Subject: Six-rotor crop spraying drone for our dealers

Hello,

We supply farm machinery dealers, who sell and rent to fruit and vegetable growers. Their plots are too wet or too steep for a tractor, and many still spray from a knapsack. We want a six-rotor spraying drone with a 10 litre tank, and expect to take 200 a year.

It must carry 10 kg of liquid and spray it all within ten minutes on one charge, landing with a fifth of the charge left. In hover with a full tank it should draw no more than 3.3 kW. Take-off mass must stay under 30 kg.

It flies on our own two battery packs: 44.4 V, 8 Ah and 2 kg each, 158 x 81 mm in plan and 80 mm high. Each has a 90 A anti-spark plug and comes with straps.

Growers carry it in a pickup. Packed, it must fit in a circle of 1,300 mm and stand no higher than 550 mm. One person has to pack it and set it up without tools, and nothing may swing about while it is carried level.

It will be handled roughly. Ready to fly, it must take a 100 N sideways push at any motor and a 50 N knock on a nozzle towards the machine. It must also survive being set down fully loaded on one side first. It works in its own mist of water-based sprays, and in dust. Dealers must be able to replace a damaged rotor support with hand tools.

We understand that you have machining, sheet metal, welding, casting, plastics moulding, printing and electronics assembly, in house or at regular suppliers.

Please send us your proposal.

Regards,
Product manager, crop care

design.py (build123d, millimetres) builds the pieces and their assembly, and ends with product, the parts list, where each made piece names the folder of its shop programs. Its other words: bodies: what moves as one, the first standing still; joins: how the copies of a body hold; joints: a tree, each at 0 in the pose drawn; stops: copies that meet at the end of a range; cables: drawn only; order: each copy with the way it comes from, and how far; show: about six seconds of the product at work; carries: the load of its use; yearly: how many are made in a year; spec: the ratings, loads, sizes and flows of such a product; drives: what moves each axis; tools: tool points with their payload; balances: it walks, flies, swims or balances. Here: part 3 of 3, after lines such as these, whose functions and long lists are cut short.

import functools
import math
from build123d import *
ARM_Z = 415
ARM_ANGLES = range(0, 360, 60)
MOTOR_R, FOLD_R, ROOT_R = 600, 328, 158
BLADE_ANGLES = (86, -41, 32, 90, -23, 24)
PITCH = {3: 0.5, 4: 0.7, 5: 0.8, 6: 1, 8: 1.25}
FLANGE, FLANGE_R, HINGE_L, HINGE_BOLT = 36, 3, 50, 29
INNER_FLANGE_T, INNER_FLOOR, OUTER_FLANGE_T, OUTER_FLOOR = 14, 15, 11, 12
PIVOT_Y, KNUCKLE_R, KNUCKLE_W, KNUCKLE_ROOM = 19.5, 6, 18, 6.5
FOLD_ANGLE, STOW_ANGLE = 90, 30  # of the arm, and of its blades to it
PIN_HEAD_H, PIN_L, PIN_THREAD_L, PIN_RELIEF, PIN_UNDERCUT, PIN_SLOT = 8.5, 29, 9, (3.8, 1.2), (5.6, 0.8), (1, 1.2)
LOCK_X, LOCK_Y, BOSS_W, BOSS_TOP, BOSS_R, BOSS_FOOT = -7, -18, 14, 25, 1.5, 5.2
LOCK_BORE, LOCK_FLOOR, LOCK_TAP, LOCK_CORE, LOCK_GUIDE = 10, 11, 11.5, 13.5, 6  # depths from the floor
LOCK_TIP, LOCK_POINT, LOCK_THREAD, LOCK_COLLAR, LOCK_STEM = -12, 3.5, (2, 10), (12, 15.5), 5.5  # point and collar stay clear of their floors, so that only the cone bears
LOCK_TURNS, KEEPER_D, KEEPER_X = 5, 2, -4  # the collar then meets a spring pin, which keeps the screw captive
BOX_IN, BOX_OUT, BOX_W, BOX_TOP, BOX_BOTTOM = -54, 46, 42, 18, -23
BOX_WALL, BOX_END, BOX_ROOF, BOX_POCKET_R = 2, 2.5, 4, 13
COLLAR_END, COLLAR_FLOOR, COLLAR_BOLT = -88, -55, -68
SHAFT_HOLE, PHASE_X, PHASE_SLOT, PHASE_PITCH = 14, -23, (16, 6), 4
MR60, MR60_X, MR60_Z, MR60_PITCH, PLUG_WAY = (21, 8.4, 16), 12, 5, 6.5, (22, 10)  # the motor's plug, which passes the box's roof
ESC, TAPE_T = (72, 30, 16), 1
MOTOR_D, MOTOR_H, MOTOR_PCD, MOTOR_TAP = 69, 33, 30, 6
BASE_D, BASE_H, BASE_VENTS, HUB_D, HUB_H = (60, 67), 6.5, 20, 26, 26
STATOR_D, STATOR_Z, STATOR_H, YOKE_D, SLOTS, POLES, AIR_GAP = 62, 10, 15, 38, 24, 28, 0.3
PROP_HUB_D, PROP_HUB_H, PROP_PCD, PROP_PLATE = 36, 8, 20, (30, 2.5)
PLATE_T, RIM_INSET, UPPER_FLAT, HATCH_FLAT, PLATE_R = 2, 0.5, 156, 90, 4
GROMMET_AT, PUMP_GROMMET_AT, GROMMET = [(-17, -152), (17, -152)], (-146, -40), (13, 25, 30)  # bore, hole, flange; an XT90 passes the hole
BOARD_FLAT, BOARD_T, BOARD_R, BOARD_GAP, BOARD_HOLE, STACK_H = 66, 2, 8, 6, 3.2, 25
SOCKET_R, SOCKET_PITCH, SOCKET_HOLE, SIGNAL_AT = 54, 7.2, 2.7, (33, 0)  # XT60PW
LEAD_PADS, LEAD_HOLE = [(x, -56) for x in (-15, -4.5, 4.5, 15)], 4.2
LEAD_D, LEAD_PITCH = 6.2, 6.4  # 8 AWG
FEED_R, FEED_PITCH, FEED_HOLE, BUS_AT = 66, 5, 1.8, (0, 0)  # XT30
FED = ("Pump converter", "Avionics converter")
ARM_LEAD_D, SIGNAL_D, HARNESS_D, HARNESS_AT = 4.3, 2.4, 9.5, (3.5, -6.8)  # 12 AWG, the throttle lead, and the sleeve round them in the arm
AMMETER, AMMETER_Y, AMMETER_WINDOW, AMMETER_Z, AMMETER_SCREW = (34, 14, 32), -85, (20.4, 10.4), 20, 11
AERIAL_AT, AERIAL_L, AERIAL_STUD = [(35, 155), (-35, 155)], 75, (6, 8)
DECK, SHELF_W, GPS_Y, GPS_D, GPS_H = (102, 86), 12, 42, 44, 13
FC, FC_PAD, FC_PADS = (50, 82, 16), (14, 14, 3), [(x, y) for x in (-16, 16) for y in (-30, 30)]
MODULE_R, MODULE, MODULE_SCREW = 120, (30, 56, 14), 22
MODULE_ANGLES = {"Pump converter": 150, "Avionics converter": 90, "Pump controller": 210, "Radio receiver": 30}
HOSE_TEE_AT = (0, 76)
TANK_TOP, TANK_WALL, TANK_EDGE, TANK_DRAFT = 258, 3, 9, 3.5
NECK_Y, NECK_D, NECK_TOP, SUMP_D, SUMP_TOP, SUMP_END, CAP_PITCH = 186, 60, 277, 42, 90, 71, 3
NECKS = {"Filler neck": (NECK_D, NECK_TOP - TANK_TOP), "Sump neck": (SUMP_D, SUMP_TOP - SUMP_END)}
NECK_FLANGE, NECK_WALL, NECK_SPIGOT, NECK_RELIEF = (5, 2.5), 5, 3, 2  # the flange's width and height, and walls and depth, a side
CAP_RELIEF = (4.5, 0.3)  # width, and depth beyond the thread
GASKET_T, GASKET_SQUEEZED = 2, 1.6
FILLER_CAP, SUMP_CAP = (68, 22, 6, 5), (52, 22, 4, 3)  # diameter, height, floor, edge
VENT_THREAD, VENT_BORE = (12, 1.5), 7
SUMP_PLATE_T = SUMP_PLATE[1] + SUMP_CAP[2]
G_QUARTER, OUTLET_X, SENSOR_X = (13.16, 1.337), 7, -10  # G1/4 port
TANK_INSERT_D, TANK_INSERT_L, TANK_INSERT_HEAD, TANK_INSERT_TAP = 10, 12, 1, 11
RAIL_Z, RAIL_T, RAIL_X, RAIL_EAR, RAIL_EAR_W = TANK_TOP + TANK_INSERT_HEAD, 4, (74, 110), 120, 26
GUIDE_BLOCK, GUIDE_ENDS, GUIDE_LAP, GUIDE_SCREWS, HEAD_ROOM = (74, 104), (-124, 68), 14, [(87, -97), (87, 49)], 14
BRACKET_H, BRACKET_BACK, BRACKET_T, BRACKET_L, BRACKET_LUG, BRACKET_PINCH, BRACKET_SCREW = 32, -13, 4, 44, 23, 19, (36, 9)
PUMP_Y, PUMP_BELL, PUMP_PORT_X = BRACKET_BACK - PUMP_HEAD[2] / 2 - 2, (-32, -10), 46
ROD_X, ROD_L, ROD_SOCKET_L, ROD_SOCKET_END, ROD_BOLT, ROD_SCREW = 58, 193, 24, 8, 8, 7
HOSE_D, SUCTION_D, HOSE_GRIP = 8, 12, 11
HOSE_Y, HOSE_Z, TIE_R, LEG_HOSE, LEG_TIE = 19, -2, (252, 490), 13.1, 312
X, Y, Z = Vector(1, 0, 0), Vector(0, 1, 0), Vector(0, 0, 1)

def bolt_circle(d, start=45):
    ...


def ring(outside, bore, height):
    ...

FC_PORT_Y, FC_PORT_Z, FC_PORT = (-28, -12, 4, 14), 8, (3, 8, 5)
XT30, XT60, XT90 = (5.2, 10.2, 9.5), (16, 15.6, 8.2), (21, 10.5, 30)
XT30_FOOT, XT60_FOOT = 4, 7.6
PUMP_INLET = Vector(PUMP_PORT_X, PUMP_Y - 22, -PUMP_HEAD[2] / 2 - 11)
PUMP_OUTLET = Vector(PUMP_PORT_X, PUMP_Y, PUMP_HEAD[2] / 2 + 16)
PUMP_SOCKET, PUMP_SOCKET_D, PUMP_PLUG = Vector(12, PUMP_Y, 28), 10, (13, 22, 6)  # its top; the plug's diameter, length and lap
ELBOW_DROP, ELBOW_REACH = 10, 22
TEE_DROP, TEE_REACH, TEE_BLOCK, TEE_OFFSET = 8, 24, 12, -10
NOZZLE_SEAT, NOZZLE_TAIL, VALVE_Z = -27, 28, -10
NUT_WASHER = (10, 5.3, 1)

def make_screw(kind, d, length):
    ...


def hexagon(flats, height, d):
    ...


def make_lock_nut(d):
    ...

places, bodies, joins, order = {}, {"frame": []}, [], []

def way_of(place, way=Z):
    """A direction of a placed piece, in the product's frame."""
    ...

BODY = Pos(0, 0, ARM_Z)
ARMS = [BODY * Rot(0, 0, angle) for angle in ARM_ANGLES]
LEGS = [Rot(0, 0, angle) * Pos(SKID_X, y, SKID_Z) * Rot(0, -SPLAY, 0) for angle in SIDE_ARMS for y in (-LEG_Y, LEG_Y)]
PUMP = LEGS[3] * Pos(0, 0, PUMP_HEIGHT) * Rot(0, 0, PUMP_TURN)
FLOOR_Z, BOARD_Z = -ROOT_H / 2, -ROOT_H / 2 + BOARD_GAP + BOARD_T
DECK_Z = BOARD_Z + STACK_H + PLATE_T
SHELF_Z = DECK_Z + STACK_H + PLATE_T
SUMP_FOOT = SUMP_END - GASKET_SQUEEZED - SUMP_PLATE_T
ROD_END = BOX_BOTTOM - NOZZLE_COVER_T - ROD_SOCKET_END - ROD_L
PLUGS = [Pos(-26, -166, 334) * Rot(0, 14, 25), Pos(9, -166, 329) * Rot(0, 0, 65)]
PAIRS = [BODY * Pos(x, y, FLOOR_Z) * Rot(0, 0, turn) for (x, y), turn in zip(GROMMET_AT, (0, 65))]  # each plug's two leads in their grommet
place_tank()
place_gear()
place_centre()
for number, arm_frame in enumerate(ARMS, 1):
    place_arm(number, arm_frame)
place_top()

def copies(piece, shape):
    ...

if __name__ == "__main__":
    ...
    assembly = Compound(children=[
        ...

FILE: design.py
        *copies("Button screw M3x10", make_screw("Button", 3, 10)),  # Button screw M3x10
        *copies("Button screw M4x12", make_screw("Button", 4, 12)),  # Button screw M4x12
        *copies("Button screw M4x16", make_screw("Button", 4, 16)),  # Button screw M4x16
        *copies("Button screw M4x30", make_screw("Button", 4, 30)),  # Button screw M4x30
        *copies("Button screw M5x12", make_screw("Button", 5, 12)),  # Button screw M5x12
        *copies("Cap screw M3x12", make_screw("Cap", 3, 12)),  # Cap screw M3x12
        *copies("Cap screw M3x16", make_screw("Cap", 3, 16)),  # Cap screw M3x16
        *copies("Cap screw M3x20", make_screw("Cap", 3, 20)),  # Cap screw M3x20
        *copies("Cap screw M4x10", make_screw("Cap", 4, 10)),  # Cap screw M4x10
        *copies("Lock nut M3", make_lock_nut(3)),  # Lock nut M3
        *copies("Lock nut M4", make_lock_nut(4)),  # Lock nut M4
        *copies("Lock nut M5", make_lock_nut(5)),  # Lock nut M5
        *copies("Thin nut M6", hexagon(10, 3, 6)),  # Thin nut M6
        *copies("Washer M5", ring(*NUT_WASHER)),  # Washer M5
    ])


def made(piece, material, finish, **more):
    return {piece: {"folder": piece.lower().replace(" ", "_"), "material": material, "finish": finish, **more}}


def bought(piece, name, material, finish, grams, **more):
    return {piece: {"bought": name, "material": material, "finish": finish, "grams": grams, **more}}


def thread(d, start, end, male=False, pitch=None):
    return {"male": male, "d": d, "pitch": pitch or PITCH[d], "from": start, "to": end}


def standard(piece):
    size = piece.split()[-1]
    return {"bought": {"Cap": "ISO4762", "Button": "ISO7380", "Lock": "ISO10511", "Thin": "ISO4035", "Washer": "ISO7089"}[piece.split()[0]] + " " + size, "material": "stainless steel 304", "finish": "stainless steel"}


ALLOY, BLACK, LAMINATE = "aluminium 6061-T6", "black anodised", "phenolic laminate"
MOTOR = "brushless outrunner motor 6215, 170 KV, 48 V 2000 W, 24 slots 28 poles, with two 698 ball bearings"
PUMP_UNIT = "diaphragm pump with brushless motor 24 V 60 W, 3.5 l/min, with built-in bypass valve set to 3.5 bar, hose tails with union nuts"
pieces = {piece: standard(piece) for piece in places if " screw M" in piece or " nut M" in piece or "Washer M" in piece}

for entry in [
    made("Canopy", "ASA", "white plastic"),
    made("Canopy block", "ASA", "white plastic"),
    *[made(piece, LAMINATE, "black plastic") for piece in ("Deck", "Antenna shelf")],
    *[made(piece, ALLOY, BLACK) for piece in ("Lower plate", "Upper plate", "Battery tray", "Box cover", "Nozzle cover")],
    made("Tank rail", ALLOY, BLACK, threads=[thread(4, (x, y, 0), (x, y, RAIL_T)) for x, y in GUIDE_SCREWS]),
    *[made(piece, ALLOY, BLACK) for piece in ("Arm root", "Inner tube", "Outer tube", "Outer hinge", "Motor box", "Propeller plate", "Leg", "Skid", "Leg socket", "Skid tee", "Tank clamp", "Pump bracket", "Rod socket", "Drop rod")],
    made("Inner hinge", ALLOY, BLACK, threads=[thread(8, (LOCK_X, LOCK_Y, LOCK_FLOOR), (LOCK_X, LOCK_Y, LOCK_FLOOR - LOCK_TAP))]),
    made("Standoff", ALLOY, "red anodised"),
    made("Hinge pin", "stainless steel 420", "stainless steel", threads=[thread(5, (0, 0, -PIN_L - PIN_RELIEF[1]), (0, 0, -PIN_L - PIN_THREAD_L), True)]),
    made("Hinge washer", "stainless spring steel 301", "stainless steel"),
    made("Bolt sleeve", "stainless steel 304", "stainless steel"),
    made("Lock screw", "stainless steel 303", "blackened steel", threads=[thread(8, (0, 0, LOCK_THREAD[1]), (0, 0, LOCK_THREAD[0]), True)]),
    made("Power board", "FR4", "green"),
    made("Skid sleeve", "foam", "#303030 foam"),
    made("Battery guide", "acetal (POM)", "black plastic"),
    made("Tank", "HDPE", "white plastic"),
    *[made(piece, "HDPE", "white plastic", threads=[thread(d, (0, 0, length), (0, 0, NECK_FLANGE[1] + CAP_RELIEF[0]), True, CAP_PITCH)]) for piece, (d, length) in NECKS.items()],
    made("Filler cap", "acetal (POM)", "white plastic", threads=[thread(NECK_D, (0, 0, -CAP_RELIEF[0]), (0, 0, FILLER_CAP[2] - FILLER_CAP[1]), False, CAP_PITCH)]),
    made("Sump cap", "acetal (POM)", "white plastic", threads=[thread(SUMP_D, (0, 0, -CAP_RELIEF[0]), (0, 0, SUMP_CAP[2] - SUMP_CAP[1]), False, CAP_PITCH)]),
    made("Sump plate", "acetal (POM)", "white plastic"),
    made("Filler gasket", "rubber EPDM", "black rubber"),
    made("Sump gasket", "rubber EPDM", "black rubber"),
    bought("Motor base", MOTOR, "aluminium", "grey anodised", 41, threads=[thread(4, (x, y, 0), (x, y, MOTOR_TAP + 1)) for x, y in bolt_circle(MOTOR_PCD)]),
    bought("Motor stator", MOTOR, "electrical steel", "dark grey paint", 120),
    bought("Motor winding", MOTOR, "copper", "copper", 66),
    bought("Motor grommet", MOTOR, "silicone", "black rubber", 0.3),
    bought("Motor bell", MOTOR, "aluminium", BLACK, 25, threads=[thread(3, (x, y, MOTOR_H), (x, y, HUB_H + 1)) for x, y in bolt_circle(PROP_PCD)]),
    bought("Motor magnet ring", MOTOR, "steel", "black paint", 76),
    bought("Motor shaft", MOTOR, "stainless steel", "stainless steel", 16),
    bought("Motor bearing outer ring", MOTOR, "bearing steel", "steel", 5),
    bought("Motor bearing inner ring", MOTOR, "bearing steel", "steel", 2),
    bought("Motor clip", MOTOR, "spring steel", "blackened steel", 0.3),
    bought("Propeller CW", "carbon propeller 22 x 7 inch, clockwise", "carbon fibre", "#262626 plastic", 62),
    bought("Propeller CCW", "carbon propeller 22 x 7 inch, anticlockwise", "carbon fibre", "#262626 plastic", 62),
    bought("Speed controller", "brushless speed controller 80 A, 6-14S, potted, with MR60 socket", "aluminium", "grey anodised", 82),
    bought("Motor plug", "MR60 plug, three poles, 30 A, 60 A peak", "PA6", "yellow plastic", 5),
    bought("Thermal tape", "double-sided thermal tape 68 x 28 x 1", "acrylic", "light grey plastic", 3),
    bought("Flight controller", "flight controller 5 V 2 W with gyroscopes, accelerometers and barometer", "ABS", "black plastic", 40),
    bought("Damping pad", "double-sided damping pad 14 x 14 x 3", "foam", "grey foam", 0.3),
    bought("Satellite receiver", "GNSS receiver with compass 5 V 0.5 W", "ABS", "black plastic", 28),
    bought("Antenna tape", "double-sided foam pad 36 x 1", "foam", "grey foam", 0.3),
    *[bought(piece, name, "aluminium", finish, grams, threads=[thread(3, (0, side * MODULE_SCREW, 0), (0, side * MODULE_SCREW, 7)) for side in (-1, 1)]) for piece, name, finish, grams in (
        ("Pump converter", "potted step-down converter 60 V to 24 V 5 A", "aluminium", 48), ("Avionics converter", "potted step-down converter 60 V to 5 V 5 A", "aluminium", 40),
        ("Pump controller", "brushless speed controller 30 A, 24 V, potted", "blue anodised", 36), ("Radio receiver", "radio receiver 2.4 GHz 5 V 0.5 W", "black anodised", 20))],
    bought("Radio aerial", "sleeve dipole antenna 2.4 GHz with M6 bulkhead stud and coaxial lead", "ABS", "black plastic", 8, threads=[thread(AERIAL_STUD[0], (0, 0, 0), (0, 0, AERIAL_STUD[1]), True)]),
    bought("Current sensor", "Hall current sensor 300 A, 5 V 20 mA, window 20 x 10, potted", "PBT", "blue plastic", 32, threads=[thread(3, (side * AMMETER_SCREW, 0, 0), (side * AMMETER_SCREW, 0, 8)) for side in (-1, 1)]),
    bought("Feed socket", "XT30 board socket 15 A", "PA6", "yellow plastic", 1),
    bought("Feed plug", "XT30 plug 15 A", "PA6", "yellow plastic", 1),
    bought("Pump plug", "waterproof plug, three poles, keyed, 10 A", "PA6", "black plastic", 4),
    bought("Arm socket", "XT60PW board socket 30 A, 60 A peak", "PA6", "yellow plastic", 3),
    bought("Arm plug", "XT60 plug 30 A, 60 A peak", "PA6", "yellow plastic", 4),
    bought("Battery plug", "XT90 anti-spark plug 90 A", "PA6", "#f0b040 plastic", 11),
    bought("Pump body", PUMP_UNIT, "PA6", "black plastic", 230, threads=[thread(4, (BRACKET_SCREW[0], BRACKET_BACK, z), (BRACKET_SCREW[0], BRACKET_BACK - 10, z)) for z in (-BRACKET_SCREW[1], BRACKET_SCREW[1])]),
    bought("Pump rotor", PUMP_UNIT, "steel", "dark grey paint", 60),
    bought("Outlet elbow", "swivel hose elbow G1/4 for 12 x 8 hose, with seal and union nut", "acetal", "black plastic", 4, threads=[thread(G_QUARTER[0], (0, 0, 0), (0, 0, SUMP_PLATE_T), True, G_QUARTER[1])]),
    bought("Strainer", "thimble strainer 14 x 32, 50 mesh", "PP", "blue plastic", 2),
    bought("Level sensor", "optical liquid level sensor M8, 5 V 15 mA, with seal", "PP", "white plastic", 4, threads=[thread(8, (0, 0, 0), (0, 0, SUMP_PLATE_T), True)]),
    bought("Vent", "tank air inlet valve M12 x 1.5 with silicone umbrella and seal, opens at 5 mbar, 10 l/min", "PP", "white plastic", 2,
           threads=[thread(VENT_THREAD[0], (0, 0, 0), (0, 0, -FILLER_CAP[2]), True, VENT_THREAD[1])]),
    bought("Tank insert", "blind insert M5 for rotational moulding, knurled, 10 x 13", "stainless steel 304", "stainless steel", 6, threads=[thread(5, (0, 0, TANK_INSERT_HEAD), (0, 0, TANK_INSERT_HEAD - TANK_INSERT_TAP))]),
    bought("Hose tee", "push-in tee for 8 mm hose, 10 bar", "PBT", "black plastic", 12),
    bought("Nozzle body", "spray nozzle body with anti-drip diaphragm valve and 100 mesh tip strainer, for a drop rod of 16 mm bore, 6 mm hose tail with union nut", "acetal", "black plastic", 24,
           threads=[thread(16, (0, 0, -20), (0, 0, NOZZLE_SEAT), True, 1.5), *[thread(3, (side * 8, 0, ROD_SCREW), (side * 3, 0, ROD_SCREW)) for side in (-1, 1)]]),
    bought("Nozzle tip", "flat-fan spray tip 110-015", "acetal", "#18b050 plastic", 2),
    bought("Nozzle cap", "winged nozzle cap M16 x 1.5", "acetal", "#18b050 plastic", 9, threads=[thread(16, (0, 0, 7), (0, 0, 0), False, 1.5)]),
    *[bought(piece, "cable tie 2.5 x 160, nylon, 80 N", "pa66", "black plastic", grams, flexible=True) for piece, grams in (("Cable tie", 0.45), ("Leg tie", 0.3), ("Lead tie", 0.2), ("Plug tie", 0.2))],
    bought("Grommet", "split rubber grommet for a 25 mm hole, bore 13, 2 mm panel", "rubber", "black rubber", 3.5),
    bought("Disc spring", "disc spring DIN 2093 A, 12.5 x 6.2 x 0.7, 660 N", "stainless spring steel", "stainless steel", 0.51),
    bought("Spring pin", "slotted spring pin ISO 8752 2 x 14, stainless", "stainless spring steel", "stainless steel", 0.2, flexible=True),
    bought("Board spacer", "round spacer M3 x 6, bore 3.2, outside 6, nylon", "pa6", "natural white nylon", 0.14),
    bought("Deck post", "brass spacer post M3 x 25, tapped at both ends", "brass", "brass", 4.8, threads=[thread(3, (0, 0, 0), (0, 0, 8)), thread(3, (0, 0, STACK_H), (0, 0, STACK_H - 8))]),
    bought("Shelf post", "brass spacer post M3 x 25 with a 6 mm stud", "brass", "brass", 5.6, threads=[thread(3, (0, 0, 0), (0, 0, -6), True), thread(3, (0, 0, STACK_H), (0, 0, STACK_H - 6))]),
    {"Lock ring": {"bought": "ORING 7.5x1.5", "material": "rubber EPDM"}, "Insert M3x6": {"bought": "INSERT M3x6"}},
]:
    pieces.update(entry)


def spot(place, *at):
    return (place * Pos(*at)).position


def blades_at(angle):
    """The turn of each rotor that sets its blades at that angle to its arm."""
    return {f"rotor {k}": (arm + angle - blade + 90) % 180 - 90 for k, (arm, blade) in enumerate(zip(ARM_ANGLES, BLADE_ANGLES), 1)}


# Before one arm is folded alone, its blades and those of the next arm are turned across their arms. Stowed, the folded machine is 1160 across.
ACROSS, STOWED = blades_at(90), blades_at(STOW_ANGLE)
LOCK_OPEN = 360 * LOCK_TURNS
joints, stops, drives = [], [], []
for k, frame in enumerate(ARMS, 1):
    joints += [
        {"name": f"fold {k}", "type": "hinge", "on": "frame", "moves": f"arm {k}", "at": spot(frame, FOLD_R, PIVOT_Y, 0), "axis": Z, "range": [0, FOLD_ANGLE],
         "after": {f"lock {k}": LOCK_OPEN, **{rotor: ACROSS[rotor] for rotor in (f"rotor {k}", f"rotor {k % 6 + 1}")}}, "holds_by": [f"Hinge washer-{2 * k}", f"Outer hinge-{k}"]},
        {"name": f"lock {k}", "type": "screw", "on": "frame", "moves": f"lock {k}", "at": spot(frame, FOLD_R + LOCK_X, LOCK_Y, LOCK_FLOOR), "axis": Z, "pitch": PITCH[8], "range": [0, LOCK_OPEN],
         "holds_by": [f"Lock ring-{k}", f"Inner hinge-{k}"]},
        {"name": f"rotor {k}", "type": "hinge", "on": f"arm {k}", "moves": f"rotor {k}", "at": spot(frame, MOTOR_R, 0, BOX_TOP), "axis": Z},
    ]
    stops += [{"joint": f"fold {k}", "at": angle, "between": [f"Outer hinge-{k}", f"Inner hinge-{k}"]} for angle in (0, FOLD_ANGLE)]
    stops += [{"joint": f"lock {k}", "at": angle, "between": [f"Lock screw-{k}", f"{piece}-{k}"]} for angle, piece in ((0, "Outer hinge"), (LOCK_OPEN, "Spring pin"))]
    drives += [{"joint": f"rotor {k}", "by": [f"Motor stator-{k}", f"Motor magnet ring-{k}"], "rated": 1.5, "peak": 2.5, "speed": 6300 * 6}]
joints += [{"name": "pump", "type": "hinge", "on": "frame", "moves": "pump rotor", "at": spot(PUMP, 0, PUMP_Y, 0), "axis": way_of(PUMP, X)}]
drives += [{"joint": "pump", "by": ["Pump body-1", "Pump rotor-1"], "rated": 0.15, "peak": 0.3, "speed": 3000 * 6}]


def lead(d, finish, *points):
    """A cable through points (body, place, spot, direction); where the direction is left out, it runs on from the point before to the next."""
    spots = [spot(place, *at) for body, place, at, *way in points]
    ways = [way_of(place, Vector(way[0])) if way else (spots[k + 1] - spots[k]).normalized() + (spots[k] - spots[k - 1]).normalized() for k, (body, place, at, *way) in enumerate(points)]
    return {"d": d, "finish": finish, "through": [[point[0], at, way.normalized()] for point, at, way in zip(points, spots, ways)]}


def on(place, *points, body="frame"):
    """Points of one body: (x, y, z), or (x, y, z, direction)."""
    return [(body, place, point[:3], *point[3:]) for point in points]


def sector(piece):
    return BODY * Rot(0, 0, MODULE_ANGLES[piece])


def fc_port(side, k, aside=0):
    """Over the deck's edge and into one of the flight controller's sockets."""
    y, z = FC_PORT_Y[k] + aside, DECK_Z + FC_PAD[2] + FC_PORT_Z
    return on(BODY, (side * DECK[0] / 2, y, z, -side * X), (side * (FC[0] / 2 - FC_PORT[0]), y, z, -side * X))


# Supply rails
# 44.4 V, 75 A in hover: two 12S 8 Ah packs in parallel, so that each XT90 and its 8 AWG leads carry half. Pulling both plugs cuts all drives.
# Both plus leads pass the Hall sensor, by which the flight controller limits the sum to 160 A: 80 A a plug, and 1.65 times the thrust of loaded hover.
# It lands at low voltage. The packs are not drawn, and have no main fuse: each branch has its own, in a holder.
# 44.4 V to each arm, 13 A in hover and 45 A peak: 40 A fuse, XT60 and 12 AWG wires to its 80 A speed controller, MR60 and three phase leads to its motor.
# 24 V, 2.5 A: fuse, XT30, pump converter, 30 A pump controller, three-core cable with a plug on the pump's motor.
# 5 V, 1 A: fuse, XT30, avionics converter, flight controller, which feeds radio, satellite receiver, current sensor and level sensor.
# Signals: the flight controller's six throttle lines and the pack voltage run by one cable to the power board, and from there by a lead in each arm.
# The radio has two aerials, which hang clear of the metal under the rear of the lower plate
# Signal leads and the pump's cable have several cores and are drawn as one, and the small plugs of leads inside the bay are left out
# The motors have no brakes or encoders; the radio's motor cut stops rotors and pump.
RED, DARK, WHITE, PALE_HOSE = "red rubber", "black rubber", "white plastic", "#f0f0ec plastic"
MODULE_IN, MODULE_Z, MODULE_TOP = MODULE_R - MODULE[0] / 2, FLOOR_Z + 6, FLOOR_Z + MODULE[2]
ESC_IN, MOTOR_PLUG_Z, SLACK_R = MOTOR_R - ESC[0] / 2, BOX_BOTTOM + TAPE_T + ESC[2] + MR60_Z, 119
PLUG_END, PLUG_Z, WINDOW_Z = SOCKET_R + XT60_FOOT + XT60[0], BOARD_Z + XT60[2] / 2, FLOOR_Z + AMMETER_Z
cables = []
for (x, y), colour, k, side, ways in zip(LEAD_PADS, (DARK, RED, RED, DARK), (0, 0, 1, 1), (-1, 1, 1, -1), (
        [(-21, AMMETER_Y, -3, -Y), (-20.5, -128, 8, -Y)], [(-6, AMMETER_Y, WINDOW_Z, -Y), (-7, -102, 3), (-13, -128, 8, (-0.1, -1, 0))],
        [(6, AMMETER_Y, WINDOW_Z, -Y), (7, -102, 3), (14, -126, 5, (0.3, -1, 0))], [(21, AMMETER_Y, -3, -Y), (21, -106, 5), (18, -128, 12, -Y)])):
    cables.append(lead(LEAD_D, colour, *on(BODY, (x, y, BOARD_Z + 3, -Y), *ways), *on(PAIRS[k], *[(side * LEAD_PITCH / 2, 0, z, -Z) for z in (3, -6)]), *on(PLUGS[k], (4 * side, 0, 0, -Z))))
for k, frame in enumerate(ARMS, 1):
    arm, (harness_y, harness_z) = f"arm {k}", HARNESS_AT
    in_arm = lambda y, z: (on(frame, *[(x, harness_y + y, harness_z + z, X) for x in (ROOT_R, FOLD_R - INNER_FLOOR)])
                           + on(frame, *[(x, harness_y + y, harness_z + z, X) for x in (FOLD_R + OUTER_FLOOR, MOTOR_R + COLLAR_BOLT)], body=arm))
    for d, colour, start, in_sleeve, end in (  # each bows aside between the plates, which gives the slack that the fold draws
            (ARM_LEAD_D, RED, [(PLUG_END, SOCKET_PITCH / 2, PLUG_Z, X), (SLACK_R, 38, 9, X)], (ARM_LEAD_D / 2, 0), (6, -11)),
            (ARM_LEAD_D, DARK, [(PLUG_END, -SOCKET_PITCH / 2, PLUG_Z, X), (SLACK_R, 31, 5, X)], (-ARM_LEAD_D / 2, 0), (-6, -11)),
            (SIGNAL_D, WHITE, [(*SIGNAL_AT, BOARD_Z, Z), (SIGNAL_AT[0] + 12, SIGNAL_AT[1], 10, X), (SLACK_R - 36, 0, 12, X), (SLACK_R, 36, 14, X)], (0, 2.6), (1, -9))):
        cables.append(lead(d, colour, *on(frame, *start), *in_arm(*in_sleeve), *on(frame, (ESC_IN, *end, X), body=arm)))
    cables.append(lead(HARNESS_D, "dark grey plastic", *in_arm(0, 0)))  # a braided sleeve, stiff enough to push the leads back when the arm is opened
    cables += [lead(3, DARK, *on(frame, (MOTOR_R + MR60_X, side * MR60_PITCH, MOTOR_PLUG_Z, -X), (MOTOR_R + PHASE_X + 12, side * PHASE_PITCH, MOTOR_PLUG_Z, -X),
                                 *[(MOTOR_R + PHASE_X, side * PHASE_PITCH, z, Z) for z in (BOX_TOP - BOX_ROOF - 2, BOX_TOP + STATOR_Z - 2.4)], body=arm)) for side in (-1, 0, 1)]
for (x, y), ways in zip(AERIAL_AT, ([(58, 122, -15), (42, 143, -2)], [(60, 127, -16.5), (20, 147, -16), (-5, 151, -12), (-24, 154, -1)])):
    cables.append(lead(1.8, DARK, *on(sector("Radio receiver"), (MODULE_R - math.copysign(3, x), MODULE[1] / 2, MODULE_Z - 2, Y)), *on(BODY, *ways, (x, y, FLOOR_Z - PLATE_T + AERIAL_STUD[1], -Z))))
for side, colour in ((1, RED), (-1, DARK)):
    y = side * FEED_PITCH / 2
    cables += [lead(2.2, colour, *on(sector(piece), (FEED_R, y, BOARD_Z + XT30_FOOT + XT30[2], Z), (FEED_R + 10, y - 3, 13, (1, -0.4, 0)), (MODULE_IN, y - 11, MODULE_Z + 2, X))) for piece in FED]
    cables.append(lead(2.2, colour, *on(sector("Pump converter"), (MODULE_R + 3 * side, MODULE[1] / 2, MODULE_Z - 2, Y)), *on(sector("Pump controller"), (MODULE_R + 3 * side, -MODULE[1] / 2, MODULE_Z - 2, Y))))
PUMP_HOLE = Vector(*PUMP_GROMMET_AT, ARM_Z + FLOOR_Z - 2)
cables += [
    lead(4, "grey plastic", *on(BODY, (*BUS_AT, BOARD_Z, Z), (18, -3, 10, (1, -0.1, 0)), (52, -6, 10, X), (66, -17, 19, (0, -1, 0.8))), *fc_port(1, 0)),
    lead(3, RED, *on(sector("Avionics converter"), (MODULE_IN, 12, MODULE_Z + 4, -X)), *on(BODY, (-40, 72, 7), (-68, 34, 22)), *fc_port(-1, 3)),
    *[lead(1.3, colour, *on(sector("Radio receiver"), (MODULE_IN, -12 + y, MODULE_Z + 2, -X)), *on(BODY, (76, 20 + y, 10)), *fc_port(1, 2, y)) for y, colour in ((-1.4, DARK), (0, RED), (1.4, WHITE))],
    lead(2.4, WHITE, *on(sector("Pump controller"), (MODULE_IN, 10, MODULE_Z + 2, -X)), *on(BODY, (-70, -42, 10)), *fc_port(-1, 0)),
    lead(3, DARK, *on(BODY, (GPS_D / 2, GPS_Y, SHELF_Z + 4, X), (48, GPS_Y, SHELF_Z + 1), (65, 27, 36, (0, -1, -0.4))), *fc_port(1, 3)),
    lead(2.4, WHITE, *on(BODY, (12, AMMETER_Y + 3, FLOOR_Z + AMMETER[2], Z), (26, -72, 32), (62, -46, 37), (69, -22, 34, Y)), *fc_port(1, 1)),
    lead(4.5, DARK, *on(sector("Pump controller"), (MODULE_R + 4, -4, MODULE_TOP, Z)), *on(Pos(), (-127, -51, ARM_Z + 13.5), (PUMP_HOLE.X + 1, PUMP_HOLE.Y - 3.5, ARM_Z - 6, -Z), (PUMP_HOLE.X + 1, PUMP_HOLE.Y - 3.5, PUMP_HOLE.Z - 8, -Z), (-152, -72, 310), (-162, -82, 240)),
         *on(PUMP, *[(*(PUMP_SOCKET + Z * z), -Z) for z in (36, PUMP_PLUG[1] - PUMP_PLUG[2])])),
    lead(4.5, DARK, *on(Pos(), (SENSOR_X - 5.5, 0, SUMP_FOOT - 4, -X), (-62, -4, 75), (-150, -22, 126), (-174, -34, 190), (-170, -36, 262), (PUMP_HOLE.X - 1, PUMP_HOLE.Y + 3.5, PUMP_HOLE.Z - 20, Z), (PUMP_HOLE.X - 1, PUMP_HOLE.Y + 3.5, ARM_Z - 10, Z)),
         *on(BODY, (-133, -42, 11, (1, -0.3, 0)), (-104, -43, 11, (1, 0.3, 0)), (-78, -22, 12)), *fc_port(-1, 1)),
]

# Hoses: sump to pump, pump to tee, and behind each side arm to its nozzle, with a bow that gives the slack for its fold
TEE_Y, TEE_Z = HOSE_TEE_AT[1] + TEE_OFFSET, ARM_Z + FLOOR_Z - PLATE_T - TEE_DROP
cables += [
    lead(SUCTION_D, PALE_HOSE, *on(Pos(), (OUTLET_X, ELBOW_REACH - HOSE_GRIP, SUMP_FOOT - ELBOW_DROP, Y), (OUTLET_X, ELBOW_REACH, SUMP_FOOT - ELBOW_DROP, Y), (-45, 88, 84, (-1, 0.1, 0.5)), (-125, 68, 116)), *on(PUMP, (*PUMP_INLET, Y), (*(PUMP_INLET + Y * HOSE_GRIP), Y))),
    lead(HOSE_D, PALE_HOSE, *on(PUMP, (*(PUMP_OUTLET - Z * HOSE_GRIP), Z), (*PUMP_OUTLET, Z)), *on(LEGS[3], (26, -30, 208), (25, -8, 250), (LEG_HOSE, 0, LEG_TIE, Z), (6, -30, 352)),
         *on(Pos(), (-82, -30, 381), (-38, 4, TEE_Z, X), (0, TEE_Y - TEE_REACH, TEE_Z, Y))),
]
for k, side, inner_bow, outer_bow in ((1, 1, [(FOLD_R - HINGE_BOLT, 36, -10)], [(FOLD_R + HINGE_L, 38, -10)]),
                                      (4, -1, [(294, 61, -10, (0, 1, -0.2)), (FOLD_R + 12, 122, -23, (1, 0, 0))], [(420, 72, -14)])):  # on the outside of its fold
    run = lambda *points, body="frame": on(BODY, *[(side * p[0], p[1], p[2], *[Vector(side * w[0], w[1], w[2]) for w in p[3:]]) for p in points], body=body)
    ahead, down, tip = (1, 0, 0), (0, 0, -1), MOTOR_R + ROD_X
    cables.append(lead(HOSE_D, PALE_HOSE, *run((TEE_REACH, TEE_Y, TEE_Z - ARM_Z, ahead), (150, 76, TEE_Z - ARM_Z, ahead), (200, 52, -18), (TIE_R[0], HOSE_Y, HOSE_Z, ahead), *inner_bow),
                       *run(*outer_bow, (TIE_R[1], HOSE_Y, HOSE_Z, ahead), (MOTOR_R + COLLAR_BOLT, 28, -4, ahead), (tip - 34, 28, -6, ahead), (tip, 21, -46, (0, -0.35, -1)),
                            (tip, 0, ROD_END + ROD_L - 74, down), (tip, 0, ROD_END + NOZZLE_TAIL - HOSE_GRIP, down), body=f"arm {k}")))

SIX = range(1, 7)
product = {
    "name": "Six-rotor crop spraying drone, 10 l",
    "yearly": 200,
    "pieces": pieces,
    "bodies": bodies,
    "joins": joins,
    "joints": joints,
    "stops": stops,
    "drives": drives,
    # The tank's load is the liquid; the tray's is the two batteries.
    "tools": [{"on": "Tank-1", "at": [0, 0, TANK_TOP - 70], "payload_kg": 10}],
    "carries": [{"on": ["Tank-1"], "newtons": 100}, {"on": ["Battery tray-1"], "newtons": 40}],
    "balances": True,
    "cables": cables,
    "order": order,
    "show": [
        {"move": {**STOWED, **{f"lock {k}": LOCK_OPEN for k in SIX}}, "seconds": 0.5},
        {"move": {f"fold {k}": FOLD_ANGLE for k in SIX}, "seconds": 1},
        {"move": {f"fold {k}": 0 for k in SIX}, "seconds": 1},
        {"move": {f"lock {k}": 0 for k in SIX}, "seconds": 0.5},
        {"move": {"pump": 2160, **{f"rotor {k}": 2160 * (-1) ** k for k in SIX}}, "seconds": 3.5, "steady": True},
    ],
    "spec": {
        "grams": 10000, "volts": 44.4, "watts": 3300,
        "loads": [
            {"on": "Motor box-1", "newtons": 85, "way": Z, "at": spot(ARMS[0], MOTOR_R, 0, BOX_TOP)},  # a rotor's thrust at peak torque
            {"on": "Motor box-1", "newtons": 100, "way": Y, "at": spot(ARMS[0], MOTOR_R, 0, 0)},  # a hand on a locked arm
            {"on": "Nozzle body-1", "newtons": 50, "way": -X, "at": spot(ARMS[0], MOTOR_R + ROD_X, 0, ROD_END)},  # a knock on a nozzle
        ],
        "flows": [
            {"of": "water", "bar": 0.03, "in": [0, NECK_Y, NECK_TOP - 5], "out": [0, 0, SUMP_TOP + 20], "bore": 20},  # filling
            {"of": "water", "bar": 0.03, "in": [0, 0, SUMP_TOP + 20], "out": [OUTLET_X, ELBOW_REACH - 1, SUMP_FOOT - ELBOW_DROP], "bore": 2},  # through the strainer to the pump's hose
            {"of": "air", "bar": 0.005, "in": [0, NECK_Y, NECK_TOP + GASKET_SQUEEZED + FILLER_CAP[2] + 2], "out": [0, NECK_Y, NECK_TOP - 5], "bore": 5},  # in as the liquid goes out
        ],
    },
}
